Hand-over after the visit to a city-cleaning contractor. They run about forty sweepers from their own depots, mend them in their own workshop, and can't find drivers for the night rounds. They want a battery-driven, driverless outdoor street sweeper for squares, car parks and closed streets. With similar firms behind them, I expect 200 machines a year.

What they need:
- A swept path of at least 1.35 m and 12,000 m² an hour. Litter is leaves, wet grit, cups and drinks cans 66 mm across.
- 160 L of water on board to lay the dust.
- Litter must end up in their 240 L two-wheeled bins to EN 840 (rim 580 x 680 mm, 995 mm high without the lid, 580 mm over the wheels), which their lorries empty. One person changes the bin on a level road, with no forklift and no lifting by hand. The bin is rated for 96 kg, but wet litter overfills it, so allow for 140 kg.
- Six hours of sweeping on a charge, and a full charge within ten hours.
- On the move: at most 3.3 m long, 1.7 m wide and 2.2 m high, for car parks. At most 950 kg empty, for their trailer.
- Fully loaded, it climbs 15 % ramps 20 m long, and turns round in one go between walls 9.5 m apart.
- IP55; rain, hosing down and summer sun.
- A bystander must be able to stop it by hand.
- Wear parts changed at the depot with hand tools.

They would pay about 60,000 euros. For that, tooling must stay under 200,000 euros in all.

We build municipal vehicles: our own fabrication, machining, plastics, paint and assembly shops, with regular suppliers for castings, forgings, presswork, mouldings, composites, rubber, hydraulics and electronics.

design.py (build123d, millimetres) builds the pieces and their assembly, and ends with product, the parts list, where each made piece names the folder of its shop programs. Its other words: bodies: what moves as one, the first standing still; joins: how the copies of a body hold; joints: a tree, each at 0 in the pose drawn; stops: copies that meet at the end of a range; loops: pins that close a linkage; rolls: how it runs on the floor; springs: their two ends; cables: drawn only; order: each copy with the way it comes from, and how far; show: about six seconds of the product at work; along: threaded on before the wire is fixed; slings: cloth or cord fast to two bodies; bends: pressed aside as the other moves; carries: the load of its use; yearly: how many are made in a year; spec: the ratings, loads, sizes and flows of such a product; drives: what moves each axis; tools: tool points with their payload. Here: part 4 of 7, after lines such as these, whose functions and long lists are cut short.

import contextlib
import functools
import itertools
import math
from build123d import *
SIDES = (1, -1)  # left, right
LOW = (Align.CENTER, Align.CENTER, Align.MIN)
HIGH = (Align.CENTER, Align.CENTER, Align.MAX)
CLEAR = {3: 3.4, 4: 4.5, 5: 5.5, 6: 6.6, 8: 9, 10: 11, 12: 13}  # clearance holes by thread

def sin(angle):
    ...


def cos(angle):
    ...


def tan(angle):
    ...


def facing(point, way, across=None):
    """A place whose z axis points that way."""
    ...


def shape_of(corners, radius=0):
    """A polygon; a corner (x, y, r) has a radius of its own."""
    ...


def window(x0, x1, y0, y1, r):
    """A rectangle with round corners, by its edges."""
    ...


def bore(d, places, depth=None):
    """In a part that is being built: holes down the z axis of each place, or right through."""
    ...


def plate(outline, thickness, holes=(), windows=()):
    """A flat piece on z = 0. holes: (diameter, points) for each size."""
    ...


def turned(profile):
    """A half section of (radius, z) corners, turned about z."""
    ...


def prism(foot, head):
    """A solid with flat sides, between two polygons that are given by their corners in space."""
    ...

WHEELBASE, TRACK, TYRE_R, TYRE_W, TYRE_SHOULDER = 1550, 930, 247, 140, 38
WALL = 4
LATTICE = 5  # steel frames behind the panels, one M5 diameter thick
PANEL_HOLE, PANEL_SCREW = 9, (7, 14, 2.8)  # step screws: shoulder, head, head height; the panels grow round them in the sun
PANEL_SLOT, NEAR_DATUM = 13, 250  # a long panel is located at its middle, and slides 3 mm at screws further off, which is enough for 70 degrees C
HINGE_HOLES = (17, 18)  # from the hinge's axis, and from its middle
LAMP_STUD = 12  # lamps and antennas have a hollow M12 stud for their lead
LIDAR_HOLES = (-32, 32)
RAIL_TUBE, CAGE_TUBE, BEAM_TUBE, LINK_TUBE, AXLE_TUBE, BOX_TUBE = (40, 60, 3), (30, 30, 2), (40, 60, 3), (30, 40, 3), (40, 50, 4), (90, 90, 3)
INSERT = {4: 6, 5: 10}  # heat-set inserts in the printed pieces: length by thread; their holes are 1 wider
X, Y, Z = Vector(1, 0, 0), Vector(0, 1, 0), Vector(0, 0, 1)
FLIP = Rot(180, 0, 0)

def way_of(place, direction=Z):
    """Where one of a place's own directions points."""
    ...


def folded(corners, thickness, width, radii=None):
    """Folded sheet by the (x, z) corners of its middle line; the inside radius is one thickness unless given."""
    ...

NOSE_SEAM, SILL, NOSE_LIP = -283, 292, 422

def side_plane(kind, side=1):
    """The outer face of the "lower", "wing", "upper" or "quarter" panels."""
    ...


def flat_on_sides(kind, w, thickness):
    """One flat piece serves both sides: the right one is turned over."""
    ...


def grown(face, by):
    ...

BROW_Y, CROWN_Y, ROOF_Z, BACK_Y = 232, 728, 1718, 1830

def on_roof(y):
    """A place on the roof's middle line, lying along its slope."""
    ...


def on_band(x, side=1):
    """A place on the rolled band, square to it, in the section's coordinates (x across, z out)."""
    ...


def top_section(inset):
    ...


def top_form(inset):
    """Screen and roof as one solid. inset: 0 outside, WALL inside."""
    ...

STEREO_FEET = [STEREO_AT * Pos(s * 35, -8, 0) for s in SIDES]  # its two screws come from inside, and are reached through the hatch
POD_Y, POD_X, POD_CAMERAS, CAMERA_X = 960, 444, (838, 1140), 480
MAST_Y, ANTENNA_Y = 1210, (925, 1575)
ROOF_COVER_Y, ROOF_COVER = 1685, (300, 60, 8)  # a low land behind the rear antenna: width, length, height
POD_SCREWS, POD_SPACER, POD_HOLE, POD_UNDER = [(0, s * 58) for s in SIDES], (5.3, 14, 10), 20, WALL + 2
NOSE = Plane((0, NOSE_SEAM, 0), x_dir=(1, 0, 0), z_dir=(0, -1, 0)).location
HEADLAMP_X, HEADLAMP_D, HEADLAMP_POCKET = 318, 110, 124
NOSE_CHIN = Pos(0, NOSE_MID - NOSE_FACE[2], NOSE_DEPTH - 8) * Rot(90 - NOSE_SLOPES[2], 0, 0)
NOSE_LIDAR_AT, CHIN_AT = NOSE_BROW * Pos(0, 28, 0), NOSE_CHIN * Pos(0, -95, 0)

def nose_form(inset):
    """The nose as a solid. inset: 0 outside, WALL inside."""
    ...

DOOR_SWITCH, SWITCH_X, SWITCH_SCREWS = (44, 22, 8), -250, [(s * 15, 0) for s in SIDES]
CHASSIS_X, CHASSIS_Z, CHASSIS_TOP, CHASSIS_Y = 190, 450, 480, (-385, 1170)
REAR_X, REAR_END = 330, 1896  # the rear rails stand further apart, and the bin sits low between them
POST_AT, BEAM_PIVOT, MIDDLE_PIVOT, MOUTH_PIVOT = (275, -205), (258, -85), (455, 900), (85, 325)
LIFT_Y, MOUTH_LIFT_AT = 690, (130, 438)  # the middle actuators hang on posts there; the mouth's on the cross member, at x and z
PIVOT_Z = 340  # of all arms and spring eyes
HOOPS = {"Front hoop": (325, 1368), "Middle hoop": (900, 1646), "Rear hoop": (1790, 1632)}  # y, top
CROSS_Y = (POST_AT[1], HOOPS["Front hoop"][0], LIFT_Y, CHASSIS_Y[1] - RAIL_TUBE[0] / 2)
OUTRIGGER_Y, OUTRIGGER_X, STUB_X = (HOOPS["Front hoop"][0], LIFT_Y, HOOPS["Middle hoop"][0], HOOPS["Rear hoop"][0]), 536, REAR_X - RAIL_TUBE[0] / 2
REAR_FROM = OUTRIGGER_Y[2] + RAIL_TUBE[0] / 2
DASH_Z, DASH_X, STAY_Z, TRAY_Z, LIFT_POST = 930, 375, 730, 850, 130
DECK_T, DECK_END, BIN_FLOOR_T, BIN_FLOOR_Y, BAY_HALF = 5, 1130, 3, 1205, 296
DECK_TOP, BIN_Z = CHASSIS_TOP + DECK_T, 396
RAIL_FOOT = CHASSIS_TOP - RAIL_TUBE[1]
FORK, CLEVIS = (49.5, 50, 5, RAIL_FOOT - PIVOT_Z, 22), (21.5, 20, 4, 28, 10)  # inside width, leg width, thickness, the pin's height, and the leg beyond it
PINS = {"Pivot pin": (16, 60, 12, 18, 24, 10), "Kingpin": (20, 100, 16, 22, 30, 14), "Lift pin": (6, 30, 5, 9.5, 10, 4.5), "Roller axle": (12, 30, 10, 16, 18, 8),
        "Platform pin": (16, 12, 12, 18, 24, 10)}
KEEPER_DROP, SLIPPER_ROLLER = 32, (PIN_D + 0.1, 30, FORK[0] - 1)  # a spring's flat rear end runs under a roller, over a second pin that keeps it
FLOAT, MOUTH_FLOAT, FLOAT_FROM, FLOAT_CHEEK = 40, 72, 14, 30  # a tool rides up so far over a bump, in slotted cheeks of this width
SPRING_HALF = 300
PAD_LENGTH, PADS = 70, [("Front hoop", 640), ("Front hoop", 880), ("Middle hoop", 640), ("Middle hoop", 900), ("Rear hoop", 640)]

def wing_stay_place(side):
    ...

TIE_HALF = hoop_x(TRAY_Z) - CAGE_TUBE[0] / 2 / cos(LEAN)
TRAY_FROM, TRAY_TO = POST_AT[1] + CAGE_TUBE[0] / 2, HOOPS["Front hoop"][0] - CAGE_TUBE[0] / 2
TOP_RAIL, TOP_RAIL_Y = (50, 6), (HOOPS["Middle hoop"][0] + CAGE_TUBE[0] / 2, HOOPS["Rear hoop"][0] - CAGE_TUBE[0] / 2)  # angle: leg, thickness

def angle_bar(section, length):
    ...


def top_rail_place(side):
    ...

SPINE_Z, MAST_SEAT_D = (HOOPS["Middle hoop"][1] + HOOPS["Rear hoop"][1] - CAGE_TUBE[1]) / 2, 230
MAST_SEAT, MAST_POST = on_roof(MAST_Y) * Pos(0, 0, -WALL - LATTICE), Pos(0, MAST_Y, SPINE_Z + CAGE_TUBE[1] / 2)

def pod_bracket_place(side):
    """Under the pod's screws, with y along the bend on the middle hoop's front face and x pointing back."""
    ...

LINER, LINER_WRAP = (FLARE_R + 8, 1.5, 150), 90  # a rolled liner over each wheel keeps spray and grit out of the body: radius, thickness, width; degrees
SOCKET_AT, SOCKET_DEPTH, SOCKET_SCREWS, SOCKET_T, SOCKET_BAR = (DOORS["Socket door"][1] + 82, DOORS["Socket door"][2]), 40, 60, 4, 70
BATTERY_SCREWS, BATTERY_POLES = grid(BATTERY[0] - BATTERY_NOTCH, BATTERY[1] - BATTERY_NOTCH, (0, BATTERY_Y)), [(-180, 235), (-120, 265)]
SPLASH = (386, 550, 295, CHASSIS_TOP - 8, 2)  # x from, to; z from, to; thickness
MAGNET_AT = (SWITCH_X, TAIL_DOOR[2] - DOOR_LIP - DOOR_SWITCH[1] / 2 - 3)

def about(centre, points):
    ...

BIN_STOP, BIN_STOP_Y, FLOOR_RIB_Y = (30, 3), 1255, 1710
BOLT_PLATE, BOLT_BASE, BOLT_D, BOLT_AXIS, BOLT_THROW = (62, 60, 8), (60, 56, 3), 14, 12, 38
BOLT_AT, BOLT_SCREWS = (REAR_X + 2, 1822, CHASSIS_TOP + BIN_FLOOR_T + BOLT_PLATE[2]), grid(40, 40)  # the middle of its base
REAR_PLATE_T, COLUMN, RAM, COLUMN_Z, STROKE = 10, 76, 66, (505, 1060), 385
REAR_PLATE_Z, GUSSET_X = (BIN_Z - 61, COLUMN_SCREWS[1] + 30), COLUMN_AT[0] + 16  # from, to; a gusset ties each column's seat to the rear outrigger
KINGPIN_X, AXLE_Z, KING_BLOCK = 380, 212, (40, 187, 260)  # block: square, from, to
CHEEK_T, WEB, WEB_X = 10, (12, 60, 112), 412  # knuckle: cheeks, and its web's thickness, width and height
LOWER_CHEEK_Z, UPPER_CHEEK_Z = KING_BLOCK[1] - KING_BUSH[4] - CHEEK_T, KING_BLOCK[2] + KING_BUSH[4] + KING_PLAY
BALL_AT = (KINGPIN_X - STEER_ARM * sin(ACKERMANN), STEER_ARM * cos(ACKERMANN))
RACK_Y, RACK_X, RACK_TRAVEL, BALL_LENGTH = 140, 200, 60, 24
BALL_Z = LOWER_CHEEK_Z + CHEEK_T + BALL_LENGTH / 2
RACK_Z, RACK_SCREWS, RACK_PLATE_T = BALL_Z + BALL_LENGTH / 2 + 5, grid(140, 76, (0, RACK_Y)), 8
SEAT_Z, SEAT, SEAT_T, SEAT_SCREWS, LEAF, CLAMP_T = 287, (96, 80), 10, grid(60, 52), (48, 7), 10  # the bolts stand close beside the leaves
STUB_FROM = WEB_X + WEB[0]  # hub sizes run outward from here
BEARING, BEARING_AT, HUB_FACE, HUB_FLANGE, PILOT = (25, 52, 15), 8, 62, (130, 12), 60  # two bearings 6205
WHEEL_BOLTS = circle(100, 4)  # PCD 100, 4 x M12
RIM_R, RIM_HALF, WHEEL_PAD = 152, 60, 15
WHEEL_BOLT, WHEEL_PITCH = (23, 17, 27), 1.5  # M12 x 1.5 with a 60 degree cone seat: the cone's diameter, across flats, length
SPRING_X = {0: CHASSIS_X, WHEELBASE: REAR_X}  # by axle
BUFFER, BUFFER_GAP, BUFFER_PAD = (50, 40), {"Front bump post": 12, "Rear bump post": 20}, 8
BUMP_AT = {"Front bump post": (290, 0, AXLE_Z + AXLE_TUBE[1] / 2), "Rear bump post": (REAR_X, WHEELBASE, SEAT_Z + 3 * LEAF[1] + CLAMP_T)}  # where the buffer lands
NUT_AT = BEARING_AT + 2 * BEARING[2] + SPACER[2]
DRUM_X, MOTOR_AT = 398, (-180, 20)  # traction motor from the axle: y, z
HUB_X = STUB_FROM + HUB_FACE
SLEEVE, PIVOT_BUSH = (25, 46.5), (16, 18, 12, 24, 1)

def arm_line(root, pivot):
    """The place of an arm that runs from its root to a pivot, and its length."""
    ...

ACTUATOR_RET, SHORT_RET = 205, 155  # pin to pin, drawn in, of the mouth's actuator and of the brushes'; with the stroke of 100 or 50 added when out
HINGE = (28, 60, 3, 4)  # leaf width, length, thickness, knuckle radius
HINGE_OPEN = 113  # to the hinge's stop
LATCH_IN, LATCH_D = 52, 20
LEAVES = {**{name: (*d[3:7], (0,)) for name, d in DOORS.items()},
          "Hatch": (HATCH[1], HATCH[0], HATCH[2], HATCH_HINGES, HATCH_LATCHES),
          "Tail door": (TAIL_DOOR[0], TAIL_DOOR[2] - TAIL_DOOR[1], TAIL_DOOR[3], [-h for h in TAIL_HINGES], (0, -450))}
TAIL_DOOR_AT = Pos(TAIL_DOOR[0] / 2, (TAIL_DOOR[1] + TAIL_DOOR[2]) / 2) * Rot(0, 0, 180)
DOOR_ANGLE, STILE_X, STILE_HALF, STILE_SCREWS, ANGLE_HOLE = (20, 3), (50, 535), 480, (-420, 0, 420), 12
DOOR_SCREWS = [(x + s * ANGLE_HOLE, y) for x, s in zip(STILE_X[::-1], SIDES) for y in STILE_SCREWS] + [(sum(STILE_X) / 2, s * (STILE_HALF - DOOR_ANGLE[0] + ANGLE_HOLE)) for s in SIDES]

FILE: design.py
def door(name):
    width, height, r, hinges, latches = LEAVES[name]
    holes = [(CLEAR[4], [(HINGE_HOLES[0], h + k * HINGE_HOLES[1]) for h in hinges for k in SIDES]), (LATCH_D + 0.4, [(width - LATCH_IN, y) for y in latches])]
    return plate(window(0, width, -height / 2, height / 2, r), WALL, holes)


def make_lower_door():
    return door("Lower door")


def make_upper_door():
    return door("Upper door")


def make_socket_door():
    return door("Socket door")


def make_hatch():
    return door("Hatch")


def make_tail_door():
    with BuildPart() as leaf:
        add(door("Tail door"))
        bore(CLEAR[4], [TAIL_DOOR_AT.inverse() * Pos(*p) for p in about(MAGNET_AT, SWITCH_SCREWS)])
        bore(PANEL_HOLE, [(x, y) for x, y in DOOR_SCREWS if not y])
        with BuildSketch():
            with Locations(*[(x, y) for x, y in DOOR_SCREWS if y]):
                SlotOverall(PANEL_SLOT, PANEL_HOLE, rotation=90)
        extrude(amount=WALL, mode=Mode.SUBTRACT)
    return leaf.part


def door_bar(length, holes):
    """holes: from its middle."""
    with BuildPart() as bar:
        add(angle_bar(DOOR_ANGLE, length))
        bore(5, [facing((ANGLE_HOLE, 0, length / 2 + z), -Y) for z in holes], DOOR_ANGLE[1] + 1)
    return bar.part


def make_door_stile():
    return door_bar(2 * STILE_HALF, STILE_SCREWS)


def make_door_rail():
    return door_bar(STILE_X[1] - STILE_X[0], (0,))


def hinge_leaf(side, stop=False):
    width, length, t, r = HINGE
    with BuildPart() as leaf:
        extrude(window(*sorted((side * (r + 0.3), side * width)), -length / 2, length / 2, 1.5), amount=t)
        for y, long in [(0, length / 3)] if side > 0 else [(s * (length / 3 + 0.1), length / 3 - 0.2) for s in SIDES]:
            with Locations((0, y, r)):
                Cylinder(r - 0.05, long, rotation=(90, 0, 0))
            with Locations((side * (r / 2 + 1.5), y, 0.5)):
                Box(r + 1, long - 3, t - 0.5, align=LOW)
        if stop:
            with Locations(Pos(0, 0, r) * Rot(0, HINGE_OPEN, 0) * Pos(-5, 0, t - r)):  # it meets the other leaf
                Box(6, 12, 2.5, align=LOW)
        if side > 0:
            bore(4.1, [Pos(0, 0, r) * Rot(90, 0, 0)])
        else:
            with Locations((0, 0, r)):
                Cylinder(2, length / 2, rotation=(90, 0, 0))
        bore(CLEAR[4], [(side * HINGE_HOLES[0], k * HINGE_HOLES[1]) for k in SIDES])
    return leaf.part


def latch_body(width, height, r, off=0):
    """off: how far its plate lies beside the lock."""
    with BuildPart() as body:
        extrude(window(-width / 2, width / 2, off - height / 2, off + height / 2, r), amount=2.5)
        extrude(window(3 - width / 2, width / 2 - 3, off + 3 - height / 2, off + height / 2 - 3, r - 2).moved(Pos(0, 0, 1.2)), amount=2, mode=Mode.SUBTRACT)
        Cylinder(LATCH_D / 2, 14, align=HIGH)
        bore(12.1, [(0, 0)])
    return body.part


def make_latch_cam(shim=0):
    """Its tongue reaches behind the frame, and its bevelled edges draw the door in."""
    grip = -WALL - shim - LATTICE
    with BuildPart() as cam:
        with BuildSketch(Plane.XZ):
            add(shape_of([(-9, -14.1), (-9, -17.5), (26, -17.5), (32, grip - 3), (LATCH_IN, grip - 3), (LATCH_IN, grip), (29, grip), (23, -14.1)]))
        extrude(amount=8, both=True)
        with BuildSketch(Plane.YZ.offset(32)):
            add([shape_of([(s * 3, grip), (s * 8, grip - 2), (s * 8, grip)]) for s in SIDES])
        extrude(amount=LATCH_IN, dir=X, mode=Mode.SUBTRACT)
        with Locations((0, 0, -15)):
            Cylinder(6, 17, align=LOW)
        with Locations((0, 0, 2)):
            Box(2, 8, 8, mode=Mode.SUBTRACT)
    return cam.part


# ---------------------------------------------------------------- lamps
def with_stud(body, under=0):
    """Adds the M12 stud that the lead leaves by; under: a foot that reaches down to its seat."""
    with BuildPart() as lamp:
        add(body)
        Cylinder(LAMP_STUD / 2, 14 + under, align=HIGH)
        if under:
            Cylinder(10, under, align=HIGH)
    return lamp.part


def make_headlamp():
    """A bezel round a ribbed reflector."""
    r = HEADLAMP_D / 2
    with BuildPart() as lamp:
        add(turned([(0, 0), (r, 0), (r, 9), (r - 2, 11), (r - 7, 11), (r - 7, 8), (r - 14, 2), (10, 2), (8, 7.5), (0, 7.5)]))
        with BuildSketch(Plane.XY.offset(2)):
            with PolarLocations((r + 2) / 2, 16):
                Rectangle(r - 26, 2)
        extrude(amount=1.5)
    return with_stud(lamp.part)


def make_headlamp_lens():
    r = HEADLAMP_D / 2 - 7
    return turned([(0, 8), (r, 8), (r, 10.5), (r / 2, 13.5, 120), (0, 13.5)])


def make_strip_lamp():
    with BuildPart() as lens:
        with BuildSketch():
            SlotOverall(250, 28, rotation=90)
        extrude(amount=8)
        fillet(lens.edges().group_by(Axis.Z)[-1], 5)
        with Locations((0, 0, 3)):
            Box(30, 2, 6, align=LOW, mode=Mode.SUBTRACT)  # the joint between its two lenses
    return with_stud(lens.part)


def make_marker():
    return with_stud(turned([(0, 0), (21, 0), (21, 3), (12, 13, 12), (0, 13)]))


def make_sounder():
    return with_stud(turned([(0, 0), (22, 0), (22, 22, 3), (16, 22), (15, 19), (0, 19)]))


def make_rear_lidar():
    """It sees a half sphere, down to the road behind the tail. Its foot passes through the skin."""
    return with_stud(turned([(0, 0), (30, 0), (30, 34), (27, 34), (27, 62, 26), (0, 62)]), WALL + 1)


def make_antenna():
    return with_stud(turned([(0, 0), (73, 0), (72, 9), (42, 24, 80), (0, 24)]))


# ---------------------------------------------------------------- sensors and their covers
# A lidar is drawn from its base: x is the way it looks, z its axis. The covers are moulded; their screw holes are drilled.
LIDAR, HOOD_HALF, HOOD_WALL, VISOR_R, CRADLE_T, DRAFT = (100, 66), 87, 3, 54, 3, 1.5
NOSE_LIDAR_TILT, NOSE_LIDAR_PLUG = 23, 25  # its axis against the brow's normal, and how far up that axis it stands
POD_LIDAR, NOSE_LIDAR = Pos(0, 0, CRADLE_T), Rot(-NOSE_LIDAR_TILT, 0, 0) * Pos(0, 0, NOSE_LIDAR_PLUG) * Rot(0, 0, -90)
POD_REACH, NOSE_REACH = 20, 4  # the lidars stand so far out of their hoods, clear of the falling skin
POD_RISE = POD_SPACER[2] - POD_UNDER  # a pod's cradle stands so far off the roof, on its spacers and a foam pad
NOSE_SEAT, NOSE_SEAT_SCREWS = (25, 20), [(-21, s * 62) for s in SIDES]  # the nose's cradle is screwed on two blocks, and comes off once the hood is off
# Seen from the side: the hood's outline, its screws, and the cheek of the cradle inside it; and how far the mould's pull leans forward
POD_HOOD = ([(17, -40), (23, 74), (-58, 74, 70), (-104, 20, 50), (-117, -100)], [(-50, 42), (2, 28)], [(14, -5), (14, 38), (-40, 52), (-60, 52), (-60, 32), (-16, 14), (-16, -5)], 4.5)
NOSE_HOOD = ([(-5, -50), (4, 79), (-134, 55, 24), (-151, -50)], [(-24, 17), (-111, 33)], [(-7.5, -5), (-7.5, 28), (-100, 44), (-120, 41), (-120, 24), (-90, 21), (-44, 6), (-44, -5)], 6)
POD_EDGE, NOSE_EDGE = 12, 8  # the pods' edges are rounded, the nose hood's chamfered
POD_VISOR, NOSE_VISOR = (POD_REACH, 74, 7, 2), (NOSE_REACH, 71, 12, 5)  # a round cap over the lidar: its x and top, how deep its rim is, and the rim's radius
NOSE_PLINTH = (104, NOSE_REACH + 38)  # the cradle's floor reaches out under the lidar: width, and how far


def make_lidar():
    d, height = LIDAR
    with BuildPart() as lidar:
        Cylinder(d / 2, height, align=LOW)
        chamfer(lidar.edges().filter_by(GeomType.CIRCLE), 1)
        bore(5, [Pos(0, y, 0) * FLIP for y in LIDAR_HOLES], 12)
    return lidar.part


def under_pod():
    return extrude(top_section(0).moved((on_band(POD_X) * POD_LIDAR).inverse() * Rot(90, 0, 0)), amount=150, both=True, mode=Mode.PRIVATE)


def under_nose_lidar():
    return nose_form(0).moved((NOSE_LIDAR_AT * NOSE_LIDAR).inverse())


def drafted_side(side, x, z, half=HOOD_HALF):
    """A place on a cover's side wall, square to it."""
    return facing((x, side * (half - z * tan(DRAFT)), z), (0, side * cos(DRAFT), sin(DRAFT)))


def side_screws(points):
    return [drafted_side(s, x, z) for s in SIDES for x, z in points]


def roof_cover_form(inset):
    (width, length, high), deep = ROOF_COVER, 18
    section = lambda z, x, y: window(-x, x, -y, y, 12 - inset).moved(Pos(0, 0, z))
    with BuildPart() as form:
        loft([section(z, width / 2 - 2 * z - inset * math.hypot(1, 2), length / 2 - z * tan(DRAFT) - inset) for z in (-deep, high - inset)], ruled=True)
    return form.part


def under_roof_cover():
    return top_form(0).moved(Pos(0, -ROOF_COVER_Y, -ROOF_Z))


def make_roof_cover():
    return cover(roof_cover_form, HOOD_WALL, under_roof_cover())


def hood_block(outline, inset):
    with BuildPart() as block:
        with BuildSketch(Plane.XZ):
            add(grown(shape_of(outline), -inset) if inset else shape_of(outline))
        extrude(amount=HOOD_HALF + 10, both=True)
        for s in SIDES:
            split(bisect_by=Plane(drafted_side(s, 0, 0) * Pos(0, 0, -inset)), keep=Keep.BOTTOM)
    return block.part


def top_edges(block, outline):
    """Along a hood's top and down its back, on both sides."""
    return [e for e in block.edges() if abs(e.center().Y) > HOOD_HALF / 2 and e.center().Z > outline[-1][1] + 30 and e.center().X < outline[0][0] - 10]


def visor(sizes, inset):
    """inset 0: the cap. Otherwise its hollow, and under its rim the opening that the lidar looks through."""
    x, top, deep, r = sizes
    rim, lean = top - deep, deep * tan(DRAFT)
    level = lambda down: [(u, s * (VISOR_R + 1 + down * tan(DRAFT)), rim - down) for u, s in ((-30, -1), (VISOR_R + 5, -1), (VISOR_R + 5, 1), (-30, 1))]
    with BuildPart() as cap:
        add(turned([(0, top - inset), (VISOR_R - inset - lean, top - inset, 0 if inset else r), (VISOR_R - inset, rim), (0, rim)]))
        split(bisect_by=Plane.YZ.offset(-24), keep=Keep.TOP)
        if inset:
            add(prism(level(150), level(0)))
    return cap.part.moved(Pos(x, 0, 0))


def pod_hood_form(inset):
    """inset 0: the outside with its visor. Otherwise the inside, with the lidar's opening."""
    with BuildPart() as form:
        add(hood_block(POD_HOOD[0], inset))
        fillet(top_edges(form, POD_HOOD[0]), POD_EDGE - inset)
        add(visor(POD_VISOR, inset))
    return form.part


def nose_hood_form(inset):
    outline, edge = NOSE_HOOD[0], NOSE_EDGE - 0.6 * inset
    with BuildPart() as form:
        add(hood_block(outline, inset))
        chamfer(top_edges(form, outline), edge)
        split(bisect_by=Plane(Pos(outline[1][0], 0, outline[1][1]) * Rot(0, 43, 0) * Pos(0, 0, -0.6 * NOSE_EDGE - inset)), keep=Keep.BOTTOM)
        add(visor(NOSE_VISOR, inset))
    return form.part


def below(place):
    return place * Solid.make_box(400, 400, 200, Plane((-200, -200, -200)))


def cover(form, wall, skin):
    """A moulded shell that stands on the skin."""
    with BuildPart() as shell:
        add(form(0))
        add(form(wall), mode=Mode.SUBTRACT)
        add(skin, mode=Mode.SUBTRACT)
    return shell.part


def drilled(shell, d, places, depth):
    with BuildPart() as piece:
        add(shell)
        bore(d, [at * Pos(0, 0, 1) for at in places], depth + 1)
    return piece.part


def pod_hood_shell():
    return cover(pod_hood_form, HOOD_WALL, under_pod())


def make_pod_hood():
    return drilled(pod_hood_shell(), CLEAR[5], side_screws(POD_HOOD[1]), HOOD_WALL + 1)


def hood_vents():
    """Four slots beside the lidar."""
    return [Rot(0, NOSE_HOOD[3], 0) * Pos(-4, s * y, 32) * Solid.make_box(100, 3, 44, Plane((-8, -1.5, -22))) for s in SIDES for y in (63, 72)]


def nose_hood_shell():
    return cover(nose_hood_form, HOOD_WALL, under_nose_lidar()) - hood_vents()


def make_nose_hood():
    return drilled(nose_hood_shell(), CLEAR[5], side_screws(NOSE_HOOD[1]), HOOD_WALL + 1)


CRADLE = Rot(0, 0, -90)  # a cradle is drawn with its bends along y


def cradle(screws, cheek, feet, plinth, reach=0, rise=0):
    """Folded floor and cheeks under a hood: it carries the lidar and takes the hood's side screws. plinth: the width and the end of the tongue under the lidar"""
    half = lambda z: HOOD_HALF - (HOOD_WALL + CRADLE_T / 2) / cos(DRAFT) - z * tan(DRAFT)
    with BuildPart() as blank:
        with BuildSketch(Plane.YZ):
            add(shape_of(cheek))
        extrude(amount=HOOD_HALF, both=True)
        extrude(window(-plinth[0] / 2, plinth[0] / 2, cheek[-1][0] + 10, plinth[1], 4), amount=10, both=True)
    with BuildPart() as seat:
        add(folded([(s * half(z), z) for s in SIDES for z in (60, rise - CRADLE_T / 2)[::s]], CRADLE_T, 260))
        add(blank.part, mode=Mode.INTERSECT)
        bore(CLEAR[5], [CRADLE.inverse() * at for at in side_screws(screws)], HOOD_WALL + CRADLE_T + 1)
        bore(CLEAR[5], [(x, reach) for x in LIDAR_HOLES] + [CRADLE.inverse() * Pos(*p) for p in feet])
        bore(12, [(0, 0)])
    return seat.part


def make_pod_cradle():
    return cradle(*POD_HOOD[1:3], POD_SCREWS, (80, POD_REACH + 24), POD_REACH, POD_RISE)


def make_pod_pad():
    """Seals the roof's holes, and holds the roof down on the bracket."""
    return plate(window(-15, 15, -78, 78, 4), POD_RISE + 1, [(POD_SPACER[1], POD_SCREWS), (12, [(0, 0)])])


def make_nose_cradle():
    return cradle(*NOSE_HOOD[1:3], NOSE_SEAT_SCREWS, NOSE_PLINTH, NOSE_REACH)


def make_nose_seat():
    """Its top is on z = 0, and its foot is cut to the brow's slope."""
    with BuildPart() as seat:
        Box(*NOSE_SEAT, 60, align=HIGH)
        split(bisect_by=Plane((NOSE_LIDAR * Pos(*NOSE_SEAT_SCREWS[0], -CRADLE_T)).inverse()), keep=Keep.TOP)
        bore(5, [(0, 0, 0)], 20)
    return seat.part


CAMERA, CAMERA_LOOK, CAMERA_HALF = (20, 24), Pos(0, 0, 4) * Rot(0, 25, 0), 22
CAMERA_SCREWS = [CAMERA_LOOK * facing((0, s * (CAMERA[0] / 2 + 8), 16), Y * s) for s in SIDES]  # their tips hold the camera


def make_camera_housing():
    with BuildPart() as housing:
        loft([window(-48, 22, -CAMERA_HALF - 8, CAMERA_HALF + 8, 12).moved(CAMERA_LOOK * Pos(0, 0, -32)), window(-19, 17, -17, 17, 10).moved(CAMERA_LOOK * Pos(0, 0, 30))], ruled=True)
        bore(CAMERA[0] + 0.2, [CAMERA_LOOK * Pos(0, 0, 30)], CAMERA[1] + 1)
        bore(12, [CAMERA_LOOK * Pos(0, 0, 30)], 80)
        bore(4 + 1, CAMERA_SCREWS, 10)
        bore(9, [at * FLIP for at in CAMERA_SCREWS], 20)
        extrude(top_section(0).moved(on_band(CAMERA_X).inverse() * Rot(90, 0, 0)), amount=80, both=True, mode=Mode.SUBTRACT)
    return housing.part


def make_camera():
    r, length = CAMERA[0] / 2, CAMERA[1]
    return turned([(0, 0), (r, 0), (r, length), (r - 3, length), (r - 4, length + 1.5), (0, length + 2.5)])


STEREO, STEREO_LENS, STEREO_SCREW = Pos(0, 250, 1412), 36, (42, 14)  # origin between the lenses; side screw: y, z
STEREO_HALF, STEREO_BEAD = 64, (6, 3, 100)  # a bead runs round its sides and back: width, height, and how far back
STEREO_SCREWS = [Rot(0, 0, 90) * at for at in (drafted_side(s, *STEREO_SCREW, STEREO_HALF) for s in SIDES)]
STEREO_LENSES = [facing((s * STEREO_LENS, 0, 0), -Y) for s in SIDES]


def stereo_form(inset):
    outline = shape_of([(-60 * tan(DRAFT), -60), (29 * tan(DRAFT), 29, 16), (150, 38), (150, -60)])
    with BuildPart() as form:
        with BuildSketch(Plane.YZ):
            add(grown(outline, -inset) if inset else outline)
        extrude(amount=STEREO_HALF + 10, both=True)
        for side in STEREO_SCREWS:
            split(bisect_by=Plane(side * Pos(0, 0, -inset)), keep=Keep.BOTTOM)
        fillet([e for e in form.edges() if abs(e.center().X) > STEREO_HALF / 2 and -55 < e.center().Z and e.center().Y < 145], 7 - inset)
        if not inset:
            width, high, back = STEREO_BEAD
            land = extrude(window(-STEREO_HALF - width - 1, STEREO_HALF + width + 1, 4, back, 8).moved(Pos(0, 0, -50)), amount=110, taper=DRAFT, mode=Mode.PRIVATE)
            add(land & under_stereo().moved(Pos(0, 0, high)))
    return form.part


def under_stereo():
    return top_form(0).moved(STEREO.inverse())


@functools.cache
def stereo_feet():
    """Where the camera stands on the screen, square to it."""
    hits = [max(top_form(0).find_intersection_points(Axis(at.position, way_of(at))), key=lambda hit: hit[0].Z) for at in STEREO_FEET]
    return [STEREO.inverse() * facing(point, normal, X) for point, normal in hits]


def make_stereo_housing():
    return drilled(drilled(cover(stereo_form, HOOD_WALL, under_stereo()), 19, STEREO_LENSES, HOOD_WALL + 1), CLEAR[4], STEREO_SCREWS, HOOD_WALL + 1)


def make_stereo_camera():
    with BuildPart() as camera:
        with BuildSketch(Plane.YZ):
            add(shape_of([(12, -8), (30, -8), (52, 6), (52, 24), (18, 22), (12, 16)]))
        extrude(amount=STEREO_HALF, both=True)
        for side in STEREO_SCREWS:
            split(bisect_by=Plane(side * Pos(0, 0, -HOOD_WALL - 0.02)), keep=Keep.BOTTOM)
        with Locations(*[lens * Pos(0, 0, -12) for lens in STEREO_LENSES]):
            Cylinder(11.5, 8.4, align=LOW)
        with Locations(*stereo_feet()):
            Cylinder(7, 12, align=LOW)
        bore(4, STEREO_SCREWS, HOOD_WALL + 12)
        bore(5, [at * FLIP for at in stereo_feet()], 9)
    return camera.part


CHIN, CHIN_TOP, KERB_SENSOR = Pos(0, -494, NOSE_LIP), 100, (22, 26, 22)  # sensor: diameter, length, place behind the front


def chin_form(inset):
    outline = shape_of([(-33, 2, 13), (33, 2, 13), (64, 100), (-64, 100)])
    with BuildPart() as form:
        loft([grown(outline, 1 + z * tan(DRAFT) - inset).moved(Pos(0, 0, z)) for z in (inset, CHIN_TOP)], ruled=True)
    return form.part


def under_chin():
    return below(CHIN.inverse() * NOSE * NOSE_CHIN * Pos(0, -80, 0))


def make_chin_cover():
    return drilled(cover(chin_form, HOOD_WALL, under_chin()), KERB_SENSOR[0], [Pos(0, KERB_SENSOR[2]) * FLIP], HOOD_WALL + 1)


def make_kerb_sensor():
    r, length = KERB_SENSOR[0] / 2, KERB_SENSOR[1]
    return turned([(0, -1.5), (r + 2, -1.5), (r + 2, 0), (r - 0.15, 0), (r - 0.15, 8), (r - 2, 10), (r - 2, length), (0, length)])


# The mast is drawn from the seam between its foot and its cone.
MAST_Z, MAST_R, MAST_SLOPE, MAST_HEIGHT, MAST_LIDAR = 1748, 101, 19.5, 136, (46, 70, 28)  # lidar: diameter, height up to the cap, screws
MAST, MAST_WALL, SPIGOT, MAST_SCREW_Z, MAST_SCREW_TURN = Pos(0, MAST_Y, MAST_Z), 3.5, 22, 10, -42
MAST_LUG = Pos(0, 0, -15)  # under a screw's head
CAP_R, CAP_RIM, CAP_TOP, COLLAR_R = 100, 13, 28, 46
MAST_SCREWS = [Rot(0, 0, MAST_SCREW_TURN - 90 * k) * facing((MAST_R - MAST_SCREW_Z * tan(MAST_SLOPE), 0, MAST_SCREW_Z), (cos(MAST_SLOPE), 0, sin(MAST_SLOPE))) for k in range(4)]


def mast_r(z, inset):
    return MAST_R - z * tan(MAST_SLOPE) - inset / cos(MAST_SLOPE)


def mast_foot_form(inset):
    """A skirt, and a conical spigot for the cone."""
    spigot, skirt = [(mast_r(z, MAST_WALL + 0.1 + inset), z) for z in (SPIGOT, -inset)], [(MAST_R - inset - z / 4, z) for z in (-inset, -60)]
    return turned([(0, SPIGOT), *spigot, *skirt, (0, -60)])


def under_mast():
    return below(MAST.inverse() * on_roof(MAST_Y))


def make_mast_foot():
    return drilled(cover(mast_foot_form, MAST_WALL, under_mast()), CLEAR[4], MAST_SCREWS, 2 * MAST_WALL + 2)


def make_mast_lug():
    """Bonded inside the spigot, behind a screw; its insert goes in from its flat back, on z = 0."""
    with BuildPart() as lug:
        extrude(window(-7, 7, -10, 10, 2), amount=12)
        add(mast_foot_form(MAST_WALL).moved((MAST_SCREWS[0] * MAST_LUG).inverse()), mode=Mode.INTERSECT)
        bore(4 + 1, [(0, 0)])
    return lug.part


def mast_cone_form(inset):
    top = MAST_HEIGHT - inset
    return turned([(0, top), (mast_r(top, inset), top, 5 - inset), (mast_r(-10, inset), -10), (0, -10)])


def make_mast_cone():
    with BuildPart() as cone:
        add(drilled(cover(mast_cone_form, MAST_WALL, below(Pos())), CLEAR[4], MAST_SCREWS, MAST_WALL + 1))
        bore(CLEAR[4], [(s * MAST_LIDAR[2] / 2, 0, MAST_HEIGHT) for s in SIDES], 6)
        bore(12, [(0, 0, MAST_HEIGHT)], 6)
    return cone.part


def make_mast_lidar():
    d, height, screws = MAST_LIDAR
    with BuildPart() as lidar:
        Cylinder(d / 2, height + CAP_TOP - MAST_WALL, align=LOW)
        bore(4, [Pos(s * screws / 2, 0, 0) * FLIP for s in SIDES], 10)
    return lidar.part


def mast_cap_form(inset):
    rim = [(CAP_R - 3, CAP_RIM)] if inset else [(CAP_R, CAP_RIM), (CAP_R - 3.5 * tan(DRAFT), CAP_RIM + 3.5)]
    return turned([(0, CAP_RIM), *rim, (50 - inset / 8, CAP_TOP - inset, 220 - inset), (0, CAP_TOP - inset)])


def make_mast_cap():
    """A dome with a collar under it, and a ring that centres it on the lidar."""
    under = CAP_TOP - MAST_WALL + 0.5
    with BuildPart() as cap:
        add(mast_cap_form(0) - mast_cap_form(MAST_WALL))
        for r, foot in ((COLLAR_R - 2.4, 0), (MAST_LIDAR[0] / 2 + 0.15, under - 7)):
            lean = (under - foot) * tan(DRAFT * 0.6)
            add(turned([(r, under), (r + lean, foot), (r + 2.4 - lean, foot), (r + 2.4, under)]))
    return cap.part


# ---------------------------------------------------------------- screws and nuts
HEADS = {"ISO7380": {4: (7.6, 2.2), 5: (9.5, 2.75), 6: (10.5, 3.3)}, "ISO4762": {3: (5.5, 3), 5: (8.5, 5), 6: (10, 6), 8: (13, 8), 10: (16, 10)}, "ISO4017": {10: (16, 6.4)}}

NUTS = {"ISO7040": {5: (8, 4.7, 6.2), 6: (10, 5.2, 7), 10: (16, 8.4, 11.4), 12: (18, 10.8, 14.4), 16: (24, 14.8, 19.6), 20: (30, 18, 24)}, "ISO4035": {12: (18, 6, 6), 20: (30, 10, 10)},
        "DIN929": {5: (9, 4, 4), 6: (10, 5, 5), 8: (14, 6.5, 6.5)}}  # across flats, height of the flats, height
WASHERS = {"Washer M5": (5.3, 10, 1), "Washer M12": (13, 24, 2.5), "Washer M16": (17, 30, 3), "Washer M20": (21, 37, 3), "Wide washer M4": (4.3, 12, 1), "Wide washer M6": (6.4, 18, 1.6)}
STEP_SCREWS = {"Panel screw": (WALL, 6), "Long panel screw": (WALL, 10), "Flap screw": (WALL + 2, 6)}  # what the shoulder passes, and the thread's length
FLANGE_NUT = (7, 10, 5.7)  # M4: across flats, flange, height


def screw(standard, d, length):
    across, high = HEADS[standard][d]
    r, tip = across / 2, [(0, -length), (d / 2, -length), (d / 2, 0)]
    with BuildPart() as piece:
        if standard == "ISO4017":
            add(turned([*tip, (0, 0)]))
            with BuildSketch():
                RegularPolygon(r, 6, major_radius=False)
            extrude(amount=high)
        else:
            add(turned([*tip, (r, 0), *([(r, 0.25 * high), (0.55 * r, high)] if standard == "ISO7380" else [(r, high)]), (0, high)]))
            with BuildSketch(Plane.XY.offset(high)):
                RegularPolygon(d * (0.31 if standard == "ISO7380" else 0.4), 6, major_radius=False)
            extrude(amount=-0.55 * high, mode=Mode.SUBTRACT)
    return piece.part


def step_screw(name):
    """M5. The shoulder lands on the steel when the head has nipped the plastic by 0.1, so that the panel doesn't creep."""
    (shoulder, head, high), (grip, length) = PANEL_SCREW, STEP_SCREWS[name]
    with BuildPart() as piece:
        add(turned([(0, -grip - length), (2.5, -grip - length), (2.5, 0.1 - grip), (shoulder / 2, 0.1 - grip), (shoulder / 2, 0), (head / 2, 0), (head / 2, 0.8), (head / 4, high), (0, high)]))
        with BuildSketch(Plane.XY.offset(high)):
            RegularPolygon(2, 6, major_radius=False)
        extrude(amount=-3, mode=Mode.SUBTRACT)
    return piece.part


def make_flange_nut():
    across, flange, high = FLANGE_NUT
    with BuildPart() as piece:
        with BuildSketch():
            RegularPolygon(across / 2, 6, major_radius=False)
        extrude(amount=high)
        Cylinder(flange / 2, 1, align=LOW)
        bore(4, [(0, 0)])
    return piece.part


def insert(d):
    return turned([(d / 2, 0), (d / 2 + 0.5, 0), (d / 2 + 0.5, -INSERT[d]), (d / 2, -INSERT[d])])


def nut(standard, d):
    across, flats, high = NUTS[standard][d]
    with BuildPart() as piece:
        with BuildSketch():
            RegularPolygon(across / 2, 6, major_radius=False)
        extrude(amount=flats)
        Cylinder(0.46 * across, high, align=LOW)
        bore(d, [(0, 0)])
    return piece.part


# ---------------------------------------------------------------- putting it together
# Screws that have no lock nut go in with medium threadlocker; those whose heads lie on a moulded cover are tightened to 0.6 N m only.
PLACES, BODIES, SCREWS, JOINS, JOINTS, STOPS, LOOPS, DRIVES, SPRINGS = {}, {"frame": []}, {}, [], [], [], [], [], []
STEPS, MOVING = [[]], ["frame"]  # the order of assembly, with any group that is being built aside; the body that is being fitted
HANDS = {1: "left", -1: "right"}
SCREW_KINDS = {"Button screw": "ISO7380", "Cap screw": "ISO4762", "Bolt": "ISO4017"}


def xyz(v):
    return [round(c, 4) + 0.0 for c in v]


def copy_of(name, place, body=None):
    PLACES.setdefault(name, []).append(place)
    label = f"{name}-{len(PLACES[name])}"
    BODIES.setdefault(body or MOVING[-1], []).append(label)
    return label


def put(copies, move):
    """One step of the order. move: how far and which way the copies leave their place, or a list of such moves."""
    way = {"path": [xyz(m) for m in move]} if isinstance(move, list) else {"from": xyz(move.normalized()), "travel": round(move.length)}
    STEPS[-1].append({"put": copies, **(way if len(STEPS[-1]) else {})})


def fit(name, places, move=50, to=(), by="weld"):
    """Adds copies of a piece. A plain number moves each along its own z. to: for each in turn, what it is joined to."""
    places = places if isinstance(places, list) else [places]
    copies = [copy_of(name, place) for place in places]
    moves = [way_of(place) * move if isinstance(move, (int, float)) else move for place in places]
    for _, same in itertools.groupby(zip(copies, moves), lambda pair: isinstance(move, list) or xyz(pair[1])):
        same = list(same)
        put([label for label, _ in same], same[0][1])
    for label, others in zip(copies, itertools.cycle(to)):
        JOINS.extend([label, other, by] for other in ([others] if isinstance(others, str) else others))
    return copies


def fit_unit(move, *parts):
    """The parts of one bought unit, each (name, place, body), go in together."""
    copies = [copy_of(*part) for part in parts]
    put(copies, move)
    return copies


def screws(kind, d, length, places, *way_out):
    """way_out: the moves of a screw that has to be brought in round a corner."""
    SCREWS[f"{kind} M{d}x{length}"] = (SCREW_KINDS[kind], d, length)
    return fit(f"{kind} M{d}x{length}", places, list(way_out) or length + 2)


def weld_nuts(d, places, to):
    return fit(f"Weld nut M{d}", places, 2 * d, to)


def pin_in(name, place, grip, pin_out=None):
    """A shoulder screw through a fork of that width about place, with its head toward +z. The nut draws its washer onto the shoulder."""
    _, length, m, thread_length, *_ = PINS[name]
    end = place * Pos(0, 0, grip / 2 - length)
    fit(name, end, pin_out or length + thread_length + 2)
    fit(f"Washer M{m}", end * FLIP, thread_length + 1)
    fit(f"Lock nut M{m}", end * FLIP * Pos(0, 0, WASHERS[f"Washer M{m}"][2]), thread_length + 1)


@contextlib.contextmanager
def aside(name, move):
    """What is fitted inside is built on the bench, and then put in as one."""
    STEPS.append([])
    yield
    group = {"group": name, "steps": STEPS.pop()}
    put(["@" + name], move)
    STEPS[-1].insert(-1, group)


@contextlib.contextmanager
def moving(body):
    MOVING.append(body)
    yield
    MOVING.pop()


def joint(name, on, place, axis=Z, kind="hinge", **more):
    """The body of the same name moves about, or along, one of the place's own directions."""
    JOINTS.append({"name": name, "type": kind, "on": on, "moves": name, "at": xyz(place.position), "axis": xyz(way_of(place, axis)), **more})


def drive(name, by, rated, peak, speed, brake=False, **more):
    DRIVES.append({"joint": name, "by": by, "rated": rated, "peak": peak, "speed": speed, "brake": brake, **more})


def both(x, y, z):
    return [Pos(s * x, y, z) for s in SIDES]


def outward(side, x, y, z):
    """z points away from the machine's middle, y up."""
    return facing((side * x, y, z), X * side, Y * side)


def over(place, points, z=0, turn=Pos()):
    return [place * Pos(x, y, z) * turn for x, y in points]


def placed(name, part):
    return [place * part for place in PLACES[name]]


# Each actuator runs from one of its own end switches to the other. Drawn in, it holds its tool at the top of the range.
# Run out, a brush's actuator reaches the bottom of the range; on a level road its pin then stands 13 mm down the slots, and the brush floats both ways.
FRONT_LIFT, MIDDLE_LIFT = (-265, 584), (625, 560)  # y of the foot on the arm, z of the head on the post
BEAM_LIFT_X = POST_AT[0]
BEAM_HEAD = facing((BEAM_LIFT_X, POST_AT[1] - CAGE_TUBE[0] / 2, FRONT_LIFT[1]), -Y, X)
MIDDLE_HEADS = {s: facing((s * MIDDLE_PIVOT[0], LIFT_Y - CAGE_TUBE[0] / 2, MIDDLE_LIFT[1]), -Y, X) for s in SIDES}
MOUTH_HEAD = facing((MOUTH_LIFT_AT[0], LIFT_Y + RAIL_TUBE[0] / 2, MOUTH_LIFT_AT[1]), Y, X)
SPRING_FEET, SPRING_HEADS = {"Beam spring": -340, "Arm spring": 765}, (634, 592)  # y on the arm, z on the post
BEAM_SPRING_HEAD = facing((-POST_AT[0], POST_AT[1] - CAGE_TUBE[0] / 2, SPRING_HEADS[0]), -Y, X)
ARM_SPRING_HEADS = {s: facing((s * MIDDLE_PIVOT[0], LIFT_Y + CAGE_TUBE[0] / 2, SPRING_HEADS[1]), Y, X) for s in SIDES}
NOZZLE_SEAT = Pos(0, 0, NUTS["DIN929"][6][2])


def buffer_places(name, up=0):
    """The buffers' feet, with z pointing down."""
    x, y, z = BUMP_AT[name]
    return [place * FLIP for place in both(x, y, z + BUFFER_GAP[name] + BUFFER[1] + up)]


def weld_chassis():
    """Ladder frame, floors and cage are welded in one jig."""
    rails, cross = [], []
    inner, outer = CHASSIS_X - RAIL_TUBE[0] / 2, CHASSIS_X + RAIL_TUBE[0] / 2
    rails += fit("Rail", facing((CHASSIS_X, CHASSIS_Y[0], CHASSIS_Z), Y, -X))
    cross = fit("Cross member", [facing((-inner, y, CHASSIS_Z), X, Y) for y in CROSS_Y], -X * 50, rails)
    rails += fit("Rail", facing((-CHASSIS_X, CHASSIS_Y[0], CHASSIS_Z), Y, -X), -X * 50, [cross])
    riggers = [fit("Outrigger", [outward(s, outer, y, CHASSIS_Z) for s in SIDES], to=rails) for y in OUTRIGGER_Y[:-1]]
    stubs = [fit("Stub", [outward(s, outer, y, CHASSIS_Z) for s in SIDES], to=rails) for y in (POST_AT[1], BEAM_PIVOT[1], 0, CROSS_Y[-1])]
    rear = fit("Rear rail", [facing((s * REAR_X, REAR_FROM, CHASSIS_Z), Y, X) for s in SIDES], Z * 80, list(zip(riggers[2], stubs[3])))
    riggers.append(fit("Rear outrigger", [outward(s, REAR_X + RAIL_TUBE[0] / 2, OUTRIGGER_Y[-1], CHASSIS_Z) for s in SIDES], to=rear))
    under = lambda x, y: [place * FLIP for place in both(x, y, RAIL_FOOT)]
    for (axle, x), members in zip(SPRING_X.items(), (rails, rear)):
        fit("Fork", under(x, axle - SPRING_HALF), to=members)
        fit("Slipper fork", under(x, axle + SPRING_HALF), to=members)
    for pivot, member in ((BEAM_PIVOT, stubs[1]), (MIDDLE_PIVOT, riggers[2]), (MOUTH_PIVOT, cross[1:2])):
        fit("Fork", under(*pivot), to=member)
    for name, members in zip(BUMP_AT, (stubs[2], rear)):
        fit("Buffer pad", buffer_places(name, BUFFER_PAD), 20, fit(name, under(*BUMP_AT[name][:2]), to=members))
    fit("Splash plate", [facing((0, OUTRIGGER_Y[-1] + RAIL_TUBE[0] / 2 + SPLASH[4] * (s > 0), 0), -Y * s, X * s) for s in SIDES], Y * 20, riggers[-1])
    fit("Clevis", MOUTH_HEAD, to=cross[2:3])
    weld_nuts(8, over(Pos(), BATTERY_SCREWS, CHASSIS_TOP, FLIP), fit("Deck", Pos(0, 0, CHASSIS_TOP), to=[rails + cross[:3] + rear]))
    floor = fit("Bin floor", Pos(0, (BIN_FLOOR_Y + REAR_END) / 2, 0), 100, [rear])
    fit("Floor rib", facing((5 - BAY_HALF, FLOOR_RIB_Y, BIN_Z - BIN_FLOOR_T - CAGE_TUBE[1] / 2), X, Y), -Z * 60, floor)
    fit("Bolt plate", both(*BOLT_AT[:2], BOLT_AT[2] - BOLT_PLATE[2]), 40, floor)
    fit("Bin stop", facing((BAY_HALF - 5, BIN_STOP_Y, BIN_Z), -X, -Y), Z * 120, floor)
    end = fit("Rear plate", facing((0, REAR_END + REAR_PLATE_T, 0), -Y, X), Y * 50, [rear + floor])
    fit("Column gusset", [facing((s * GUSSET_X - REAR_PLATE_T * (s < 0), 0, 0), X, Y) for s in SIDES], -Z * 280, [(rigger, *end) for rigger in riggers[-1]])
    posts = fit("Post", both(*POST_AT, CHASSIS_TOP), to=stubs[0])
    fit("Clevis", [BEAM_HEAD, BEAM_SPRING_HEAD], to=posts)
    fit("Clevis", [*MIDDLE_HEADS.values(), *ARM_SPRING_HEADS.values()], to=fit("Lift post", both(MIDDLE_PIVOT[0], LIFT_Y, CHASSIS_TOP), to=riggers[1]))
    fit("Dash bar", facing((-DASH_X, POST_AT[1], DASH_Z), X, Y), Z * 40, [posts])
    hoops = {name: fit(name, Pos(0, y, 0), Z * 100, [riggers[OUTRIGGER_Y.index(y)]])[0] for name, (y, _) in HOOPS.items()}
    tie = fit("Hoop tie", facing((-TIE_HALF, HOOPS["Front hoop"][0], TRAY_Z), X, Y), Y * 50, [hoops["Front hoop"]])
    fit("Tray rail", [facing((s * POST_AT[0], TRAY_FROM, TRAY_Z), Y, -X) for s in SIDES], -Z * 50, [(post, *tie) for post in posts])
    fit("Top rail", [top_rail_place(s) for s in SIDES], Z * 50, [(hoops["Middle hoop"], hoops["Rear hoop"])])
    spine = fit("Spine", facing((0, TOP_RAIL_Y[0], SPINE_Z), Y, X), Z * 50, [(hoops["Middle hoop"], hoops["Rear hoop"])])
    fit("Mast seat", MAST_SEAT, 20, fit("Mast post", MAST_POST, to=spine))
    for s in SIDES:
        fit(f"{HANDS[s].title()} pod bracket", pod_bracket_place(s), [-Y * 10, Z * 80], [hoops["Middle hoop"]])
    for k, s in enumerate(SIDES):
        lower, out = side_plane("lower", s).location, X * s * 50
        lattice = lambda kind: flat_on_sides(kind, -WALL - LATTICE, LATTICE)[k]
        stay = fit(f"{HANDS[s].title()} wing stay", wing_stay_place(s), to=[posts[k]])
        upper = fit("Upper frame", lattice("upper"), out, [list(hoops.values())])
        fit("Quarter frame", lattice("quarter"), out, upper)
        pads = fit("Pad", [lower * Pos(s * HOOPS[name][0], v - PAD_LENGTH / 2, -WALL - LATTICE - CAGE_TUBE[0] / 2) * Rot(-90, 0, 0) for name, v in PADS], out, [hoops[name] for name, _ in PADS])
        bracket = copy_of("Control bracket" if s > 0 else "Socket bracket", socket_place(s))
        with aside(f"{HANDS[s]} lower frame", out):
            frame = fit("Lower frame", lattice("lower"), out, [[*pads, bracket]])
            put([bracket], -out)
        wing = fit("Wing frame", lattice("wing"), out, [stay + frame])
        for kind, axle, turn, to in (("wing", 0, 0, wing), ("lower", WHEELBASE, 6, frame)):
            fit("Arch liner", side_plane(kind, s).location * Pos(s * axle, TYRE_R, -WALL - LATTICE - LINER[2] / 2) * Rot(0, 0, s * turn) * Rot(-90, 0, 0), [-out / 5, -Z * 350], to)


def socket_place(side):
    return side_plane("lower", side).location * Pos(side * SOCKET_AT[0], SOCKET_AT[1], -WALL - LATTICE) * Rot(0, 0, 90)


def pin_through(x, y, side, pin_out=None, z=PIVOT_Z):
    """A pivot pin in a fork, with its head toward that side."""
    pin_in("Pivot pin", facing((x, y, z), X * side, Z), FORK[0] + 2 * FORK[2], pin_out)


def clamp_springs(y):
    x, top = SPRING_X[y], SEAT_Z + 3 * LEAF[1]
    fit("Leaf spring", both(x, y, SEAT_Z), 20)
    fit("Spring clamp", both(x, y, top), 20)
    screws("Bolt", 10, 45, [at for seat in both(x, y, top) for at in over(seat, SEAT_SCREWS, CLAMP_T)])


def hang_springs(y):
    for s in SIDES:
        x = s * SPRING_X[y]
        pin_through(x, y - SPRING_HALF, s)
        fit("Slipper roller", facing((x - SLIPPER_ROLLER[2] / 2, y + SPRING_HALF, PIVOT_Z), X), [Z * 3, -Y * 60, X * -s * 80])
        for z in (PIVOT_Z, PIVOT_Z - KEEPER_DROP):
            pin_through(x, y + SPRING_HALF, s, z=z)


STEERING, ROAD_SPEED = (-RACK_TRAVEL, RACK_TRAVEL), 660  # degrees a second at the wheel: 10 km/h


def fit_knuckle(s):
    knuckle, wheel, hub = f"{HANDS[s]} knuckle", f"{HANDS[s]} front wheel", outward(s, STUB_FROM, 0, TYRE_R)
    cheek = lambda z: Pos(s * KINGPIN_X, 0, z + CHEEK_T / 2) * Rot(0, 90 - 90 * s, 0) * Pos(0, 0, -CHEEK_T / 2)
    joint(knuckle, "frame", Pos(s * KINGPIN_X, 0, TYRE_R))
    joint(wheel, knuckle, Pos(s * TRACK / 2, 0, TYRE_R), X)
    with moving(knuckle):
        with aside(knuckle, X * s * 80):
            web = fit("Knuckle web", outward(s, WEB_X, 0, TYRE_R))
            fit("Stub axle", hub, 20, web)
            fit("Upper cheek", cheek(UPPER_CHEEK_Z), -X * s * 20, web)
            fit("Steering arm", cheek(LOWER_CHEEK_Z), -X * s * 20, web)
        top = UPPER_CHEEK_Z + CHEEK_T
        pin_in("Kingpin", Pos(s * KINGPIN_X, 0, (LOWER_CHEEK_Z + top) / 2), top - LOWER_CHEEK_Z)
        with aside(f"{HANDS[s]} hub", X * s * 95):
            shell = copy_of("Front hub", hub, wheel)
            put([shell], Z)
            for z, way in ((BEARING_AT, -s), (NUT_AT - BEARING[2], s)):
                outer, _ = fit_unit(X * way * 30, ("Outer ring", hub * Pos(0, 0, z), wheel), ("Inner ring", hub * Pos(0, 0, z)))
                JOINS.append([outer, shell, "press"])
                if z == BEARING_AT:
                    fit("Bearing spacer", hub * Pos(0, 0, z + BEARING[2]), 50)
        fit("Washer M20", hub * Pos(0, 0, NUT_AT), 32)
        fit("Lock nut M20", hub * Pos(0, 0, NUT_AT + 3), 28)


def fit_tie_rod(s):
    rod, knuckle = f"{HANDS[s]} tie rod", f"{HANDS[s]} knuckle"
    inner, outer = Pos(s * RACK_X, RACK_Y, BALL_Z), Pos(s * BALL_AT[0], BALL_AT[1], BALL_Z)
    joint(rod, "steering", inner)
    LOOPS.append({"between": [rod, knuckle], "at": xyz(outer.position), "axis": xyz(Z)})
    fit_unit(Y * 60, ("Tie rod", facing(inner.position, Z, outer.position - inner.position), rod), ("Tie rod ball", inner, "steering"), ("Tie rod ball", outer, knuckle))
    for body, ball, top in (("steering", inner, BALL_LENGTH / 2 + CHEEK_T), (knuckle, outer, BALL_LENGTH / 2)):
        with moving(body):
            screws("Bolt", 10, 50, [ball * Pos(0, 0, top)])
            fit("Lock nut M10", ball * Pos(0, 0, top - BALL_LENGTH - CHEEK_T) * FLIP, 20)


def fit_axles():
    half, rack = KINGPIN_X - KING_BLOCK[0] / 2, Pos(0, RACK_Y, RACK_Z)
    for name in BUMP_AT:
        fit("Buffer", buffer_places(name), 14)
    with aside("front axle", -Z * 150):
        beam = fit("Axle beam", facing((-half, 0, AXLE_Z), X, Y))
        blocks = fit("Kingpin block", both(KINGPIN_X, 0, KING_BLOCK[1]), to=beam)
        risers = fit("Spring riser", [at * Rot(0, 0, 90) for at in both(CHASSIS_X, 0, AXLE_Z + AXLE_TUBE[1] / 2)], to=beam)
        fit("Spring seat", both(CHASSIS_X, 0, SEAT_Z - SEAT_T), to=risers)
        fit("Rack plate", Pos(0, 0, AXLE_Z - AXLE_TUBE[1] / 2 - RACK_PLATE_T), -20, beam)
        fit("Kingpin bush", both(KINGPIN_X, 0, KING_BLOCK[2]) + [at * FLIP for at in both(KINGPIN_X, 0, KING_BLOCK[1])], 20, blocks, "press")
        joint("steering", "frame", rack, X, "slide", range=STEERING)
        drive("steering", fit_unit(Z * 60, ("Steering gear", rack), ("Rack", rack, "steering")), 3000, 4500, 60, True)  # its worm locks itself
        screws("Cap screw", 8, 20, over(Pos(), RACK_SCREWS, AXLE_Z - AXLE_TUBE[1] / 2 + 12))
        for s in SIDES:
            fit_knuckle(s)
            fit_tie_rod(s)
        clamp_springs(0)
    hang_springs(0)
    with aside("rear axle", -Z * 150):
        axle = Pos(0, WHEELBASE, TYRE_R)
        _, motor, *shafts = fit_unit(Z, ("Transaxle", axle), ("Traction motor", axle * facing((50, *MOTOR_AT), -X)),
                                     *[("Half shaft", outward(s, DRUM_X, WHEELBASE, TYRE_R), f"{HANDS[s]} rear wheel") for s in SIDES])
        for s, shaft in zip(SIDES, shafts):
            joint(f"{HANDS[s]} rear wheel", "frame", Pos(s * TRACK / 2, WHEELBASE, TYRE_R), X)
            drive(f"{HANDS[s]} rear wheel", [motor, shaft], 120, 340, ROAD_SPEED, True, **{"with": f"{HANDS[-s]} rear wheel"})
        clamp_springs(WHEELBASE)
    hang_springs(WHEELBASE)


def fit_wheels():
    for end, y in (("front", 0), ("rear", WHEELBASE)):
        for s in SIDES:
            name, wheel = f"{HANDS[s]} {end} wheel", outward(s, TRACK / 2, y, TYRE_R)
            with moving(name):
                with aside(name, X * s * 200):
                    fit("Tyre", wheel, TYRE_W, fit("Rim", wheel), "press")  # its beads are levered over the rim and seated by air
                fit("Wheel bolt", over(wheel, WHEEL_BOLTS, HUB_X - TRACK / 2 + WHEEL_PAD), WHEEL_BOLT[2] + 2)


def weld_arm(name, ends, root):
    """An arm with its bushed sleeve; gives the arm's copy."""
    pivot = facing(ends[1], X)
    tube_ = fit(name, arm_line(*ends)[0], to=root)
    sleeve = fit("Pivot sleeve", pivot * Pos(0, 0, -SLEEVE[1] / 2), SLEEVE[1], tube_)
    fit("Pivot bush", [pivot * turn * Pos(0, 0, SLEEVE[1] / 2) for turn in (Pos(), FLIP)], 14, sleeve, "press")
    return tube_


def on_arm(ends, height, x, y):
    """A place on top of an arm."""
    line, _ = arm_line(*ends)
    top = line * Pos(0, -height / 2, 0)
    at = top.position + way_of(line) * ((y - top.position.Y) / way_of(line).Y)
    return facing((x, at.Y, at.Z), way_of(line, -Y), X)


def weld_cheeks(foot, to, way=Z, name="Float cheek"):
    """Two slotted cheeks that stand on foot, with the actuator's eye between them."""
    fit(name, [foot * facing((x, 0, 0), X, Y) for x in (CLEVIS[0] / 2, -CLEVIS[0] / 2 - CLEVIS[2])], way_of(foot, way) * 30, to)


def fit_lift(name, pivot, axis, reach, head, foot, sides, travel=FLOAT, cheek="Float cheek"):
    """The hinge of a lifted tool, and its actuator. The rod's pin rides in the cheeks' slots, so that the tool can rise over a bump.

    sides: which way the heads of the upper and the lower pin point."""
    top, low = head * Pos(0, 0, CLEVIS[3]), foot * Pos(0, 0, FLOAT_FROM + travel)
    way = (low.position - top.position).normalized()
    case, rod = (facing(pin.position, way, way.cross(axis)) for pin in (top, low))
    slider = name + " float"
    joint(name, "frame", Pos(0, pivot[1], PIVOT_Z), axis, range=reach, after={slider: 0})  # its weight keeps the slots' ends on the pin
    joint(name + " actuator", "frame", top, X)
    joint(name + " rod", name + " actuator", case, Z, "slide")
    LOOPS.append({"between": [name + " rod", slider], "at": xyz(low.position), "axis": xyz(X)})
    lever = abs((low.position - (0, pivot[1], PIVOT_Z)).cross(way).X) / 1000
    aside_, inboard = way_of(case, -X) * 50, X * sides[0]
    way_out, *pins_out = {BEAM_PIVOT: ([aside_], None, None), MIDDLE_PIVOT: ([aside_, Z * 220, inboard * 300], None, [inboard * 190, -Z * 300]),
                          MOUTH_PIVOT: ([way * 20, -Z * 16 - Y * 4, -Y * 140], [inboard * 60, -Z * 100], None)}[pivot]
    kind, closed = ("Actuator", ACTUATOR_RET) if pivot == MOUTH_PIVOT else ("Short actuator", SHORT_RET)
    housing, _, ram = fit_unit(way_out, *[(f"{kind} {part}", case, name + " actuator") for part in ("housing", "motor")], (f"{kind} rod", rod * Pos(0, 0, -closed), name + " rod"))
    joint(slider, name, low, -Z, "slide", range=(0, travel), after={name + " rod": round(1000 * lever * math.radians(-LOWERED[name]))}, holds_by="load")  # a bump moves it, once the tool is lowered
    drive(name, [housing, ram], round(LIFT_FORCE * lever), round(LIFT_FORCE * lever), round(math.degrees(LIFT_SPEED / 1000 / lever), 1), True)  # its screw locks itself
    for body, pin, side, pin_out in zip(("frame", slider), (top, low), sides, pins_out):
        with moving(body):
            pin_in("Lift pin", facing(pin.position, X * side), CLEVIS[0] + 2 * CLEVIS[2], pin_out)
    STOPS.extend({"joint": slider, "at": end, "between": [BODIES[slider][0], f"{cheek}-{len(PLACES[cheek])}"]} for end in (0, travel))
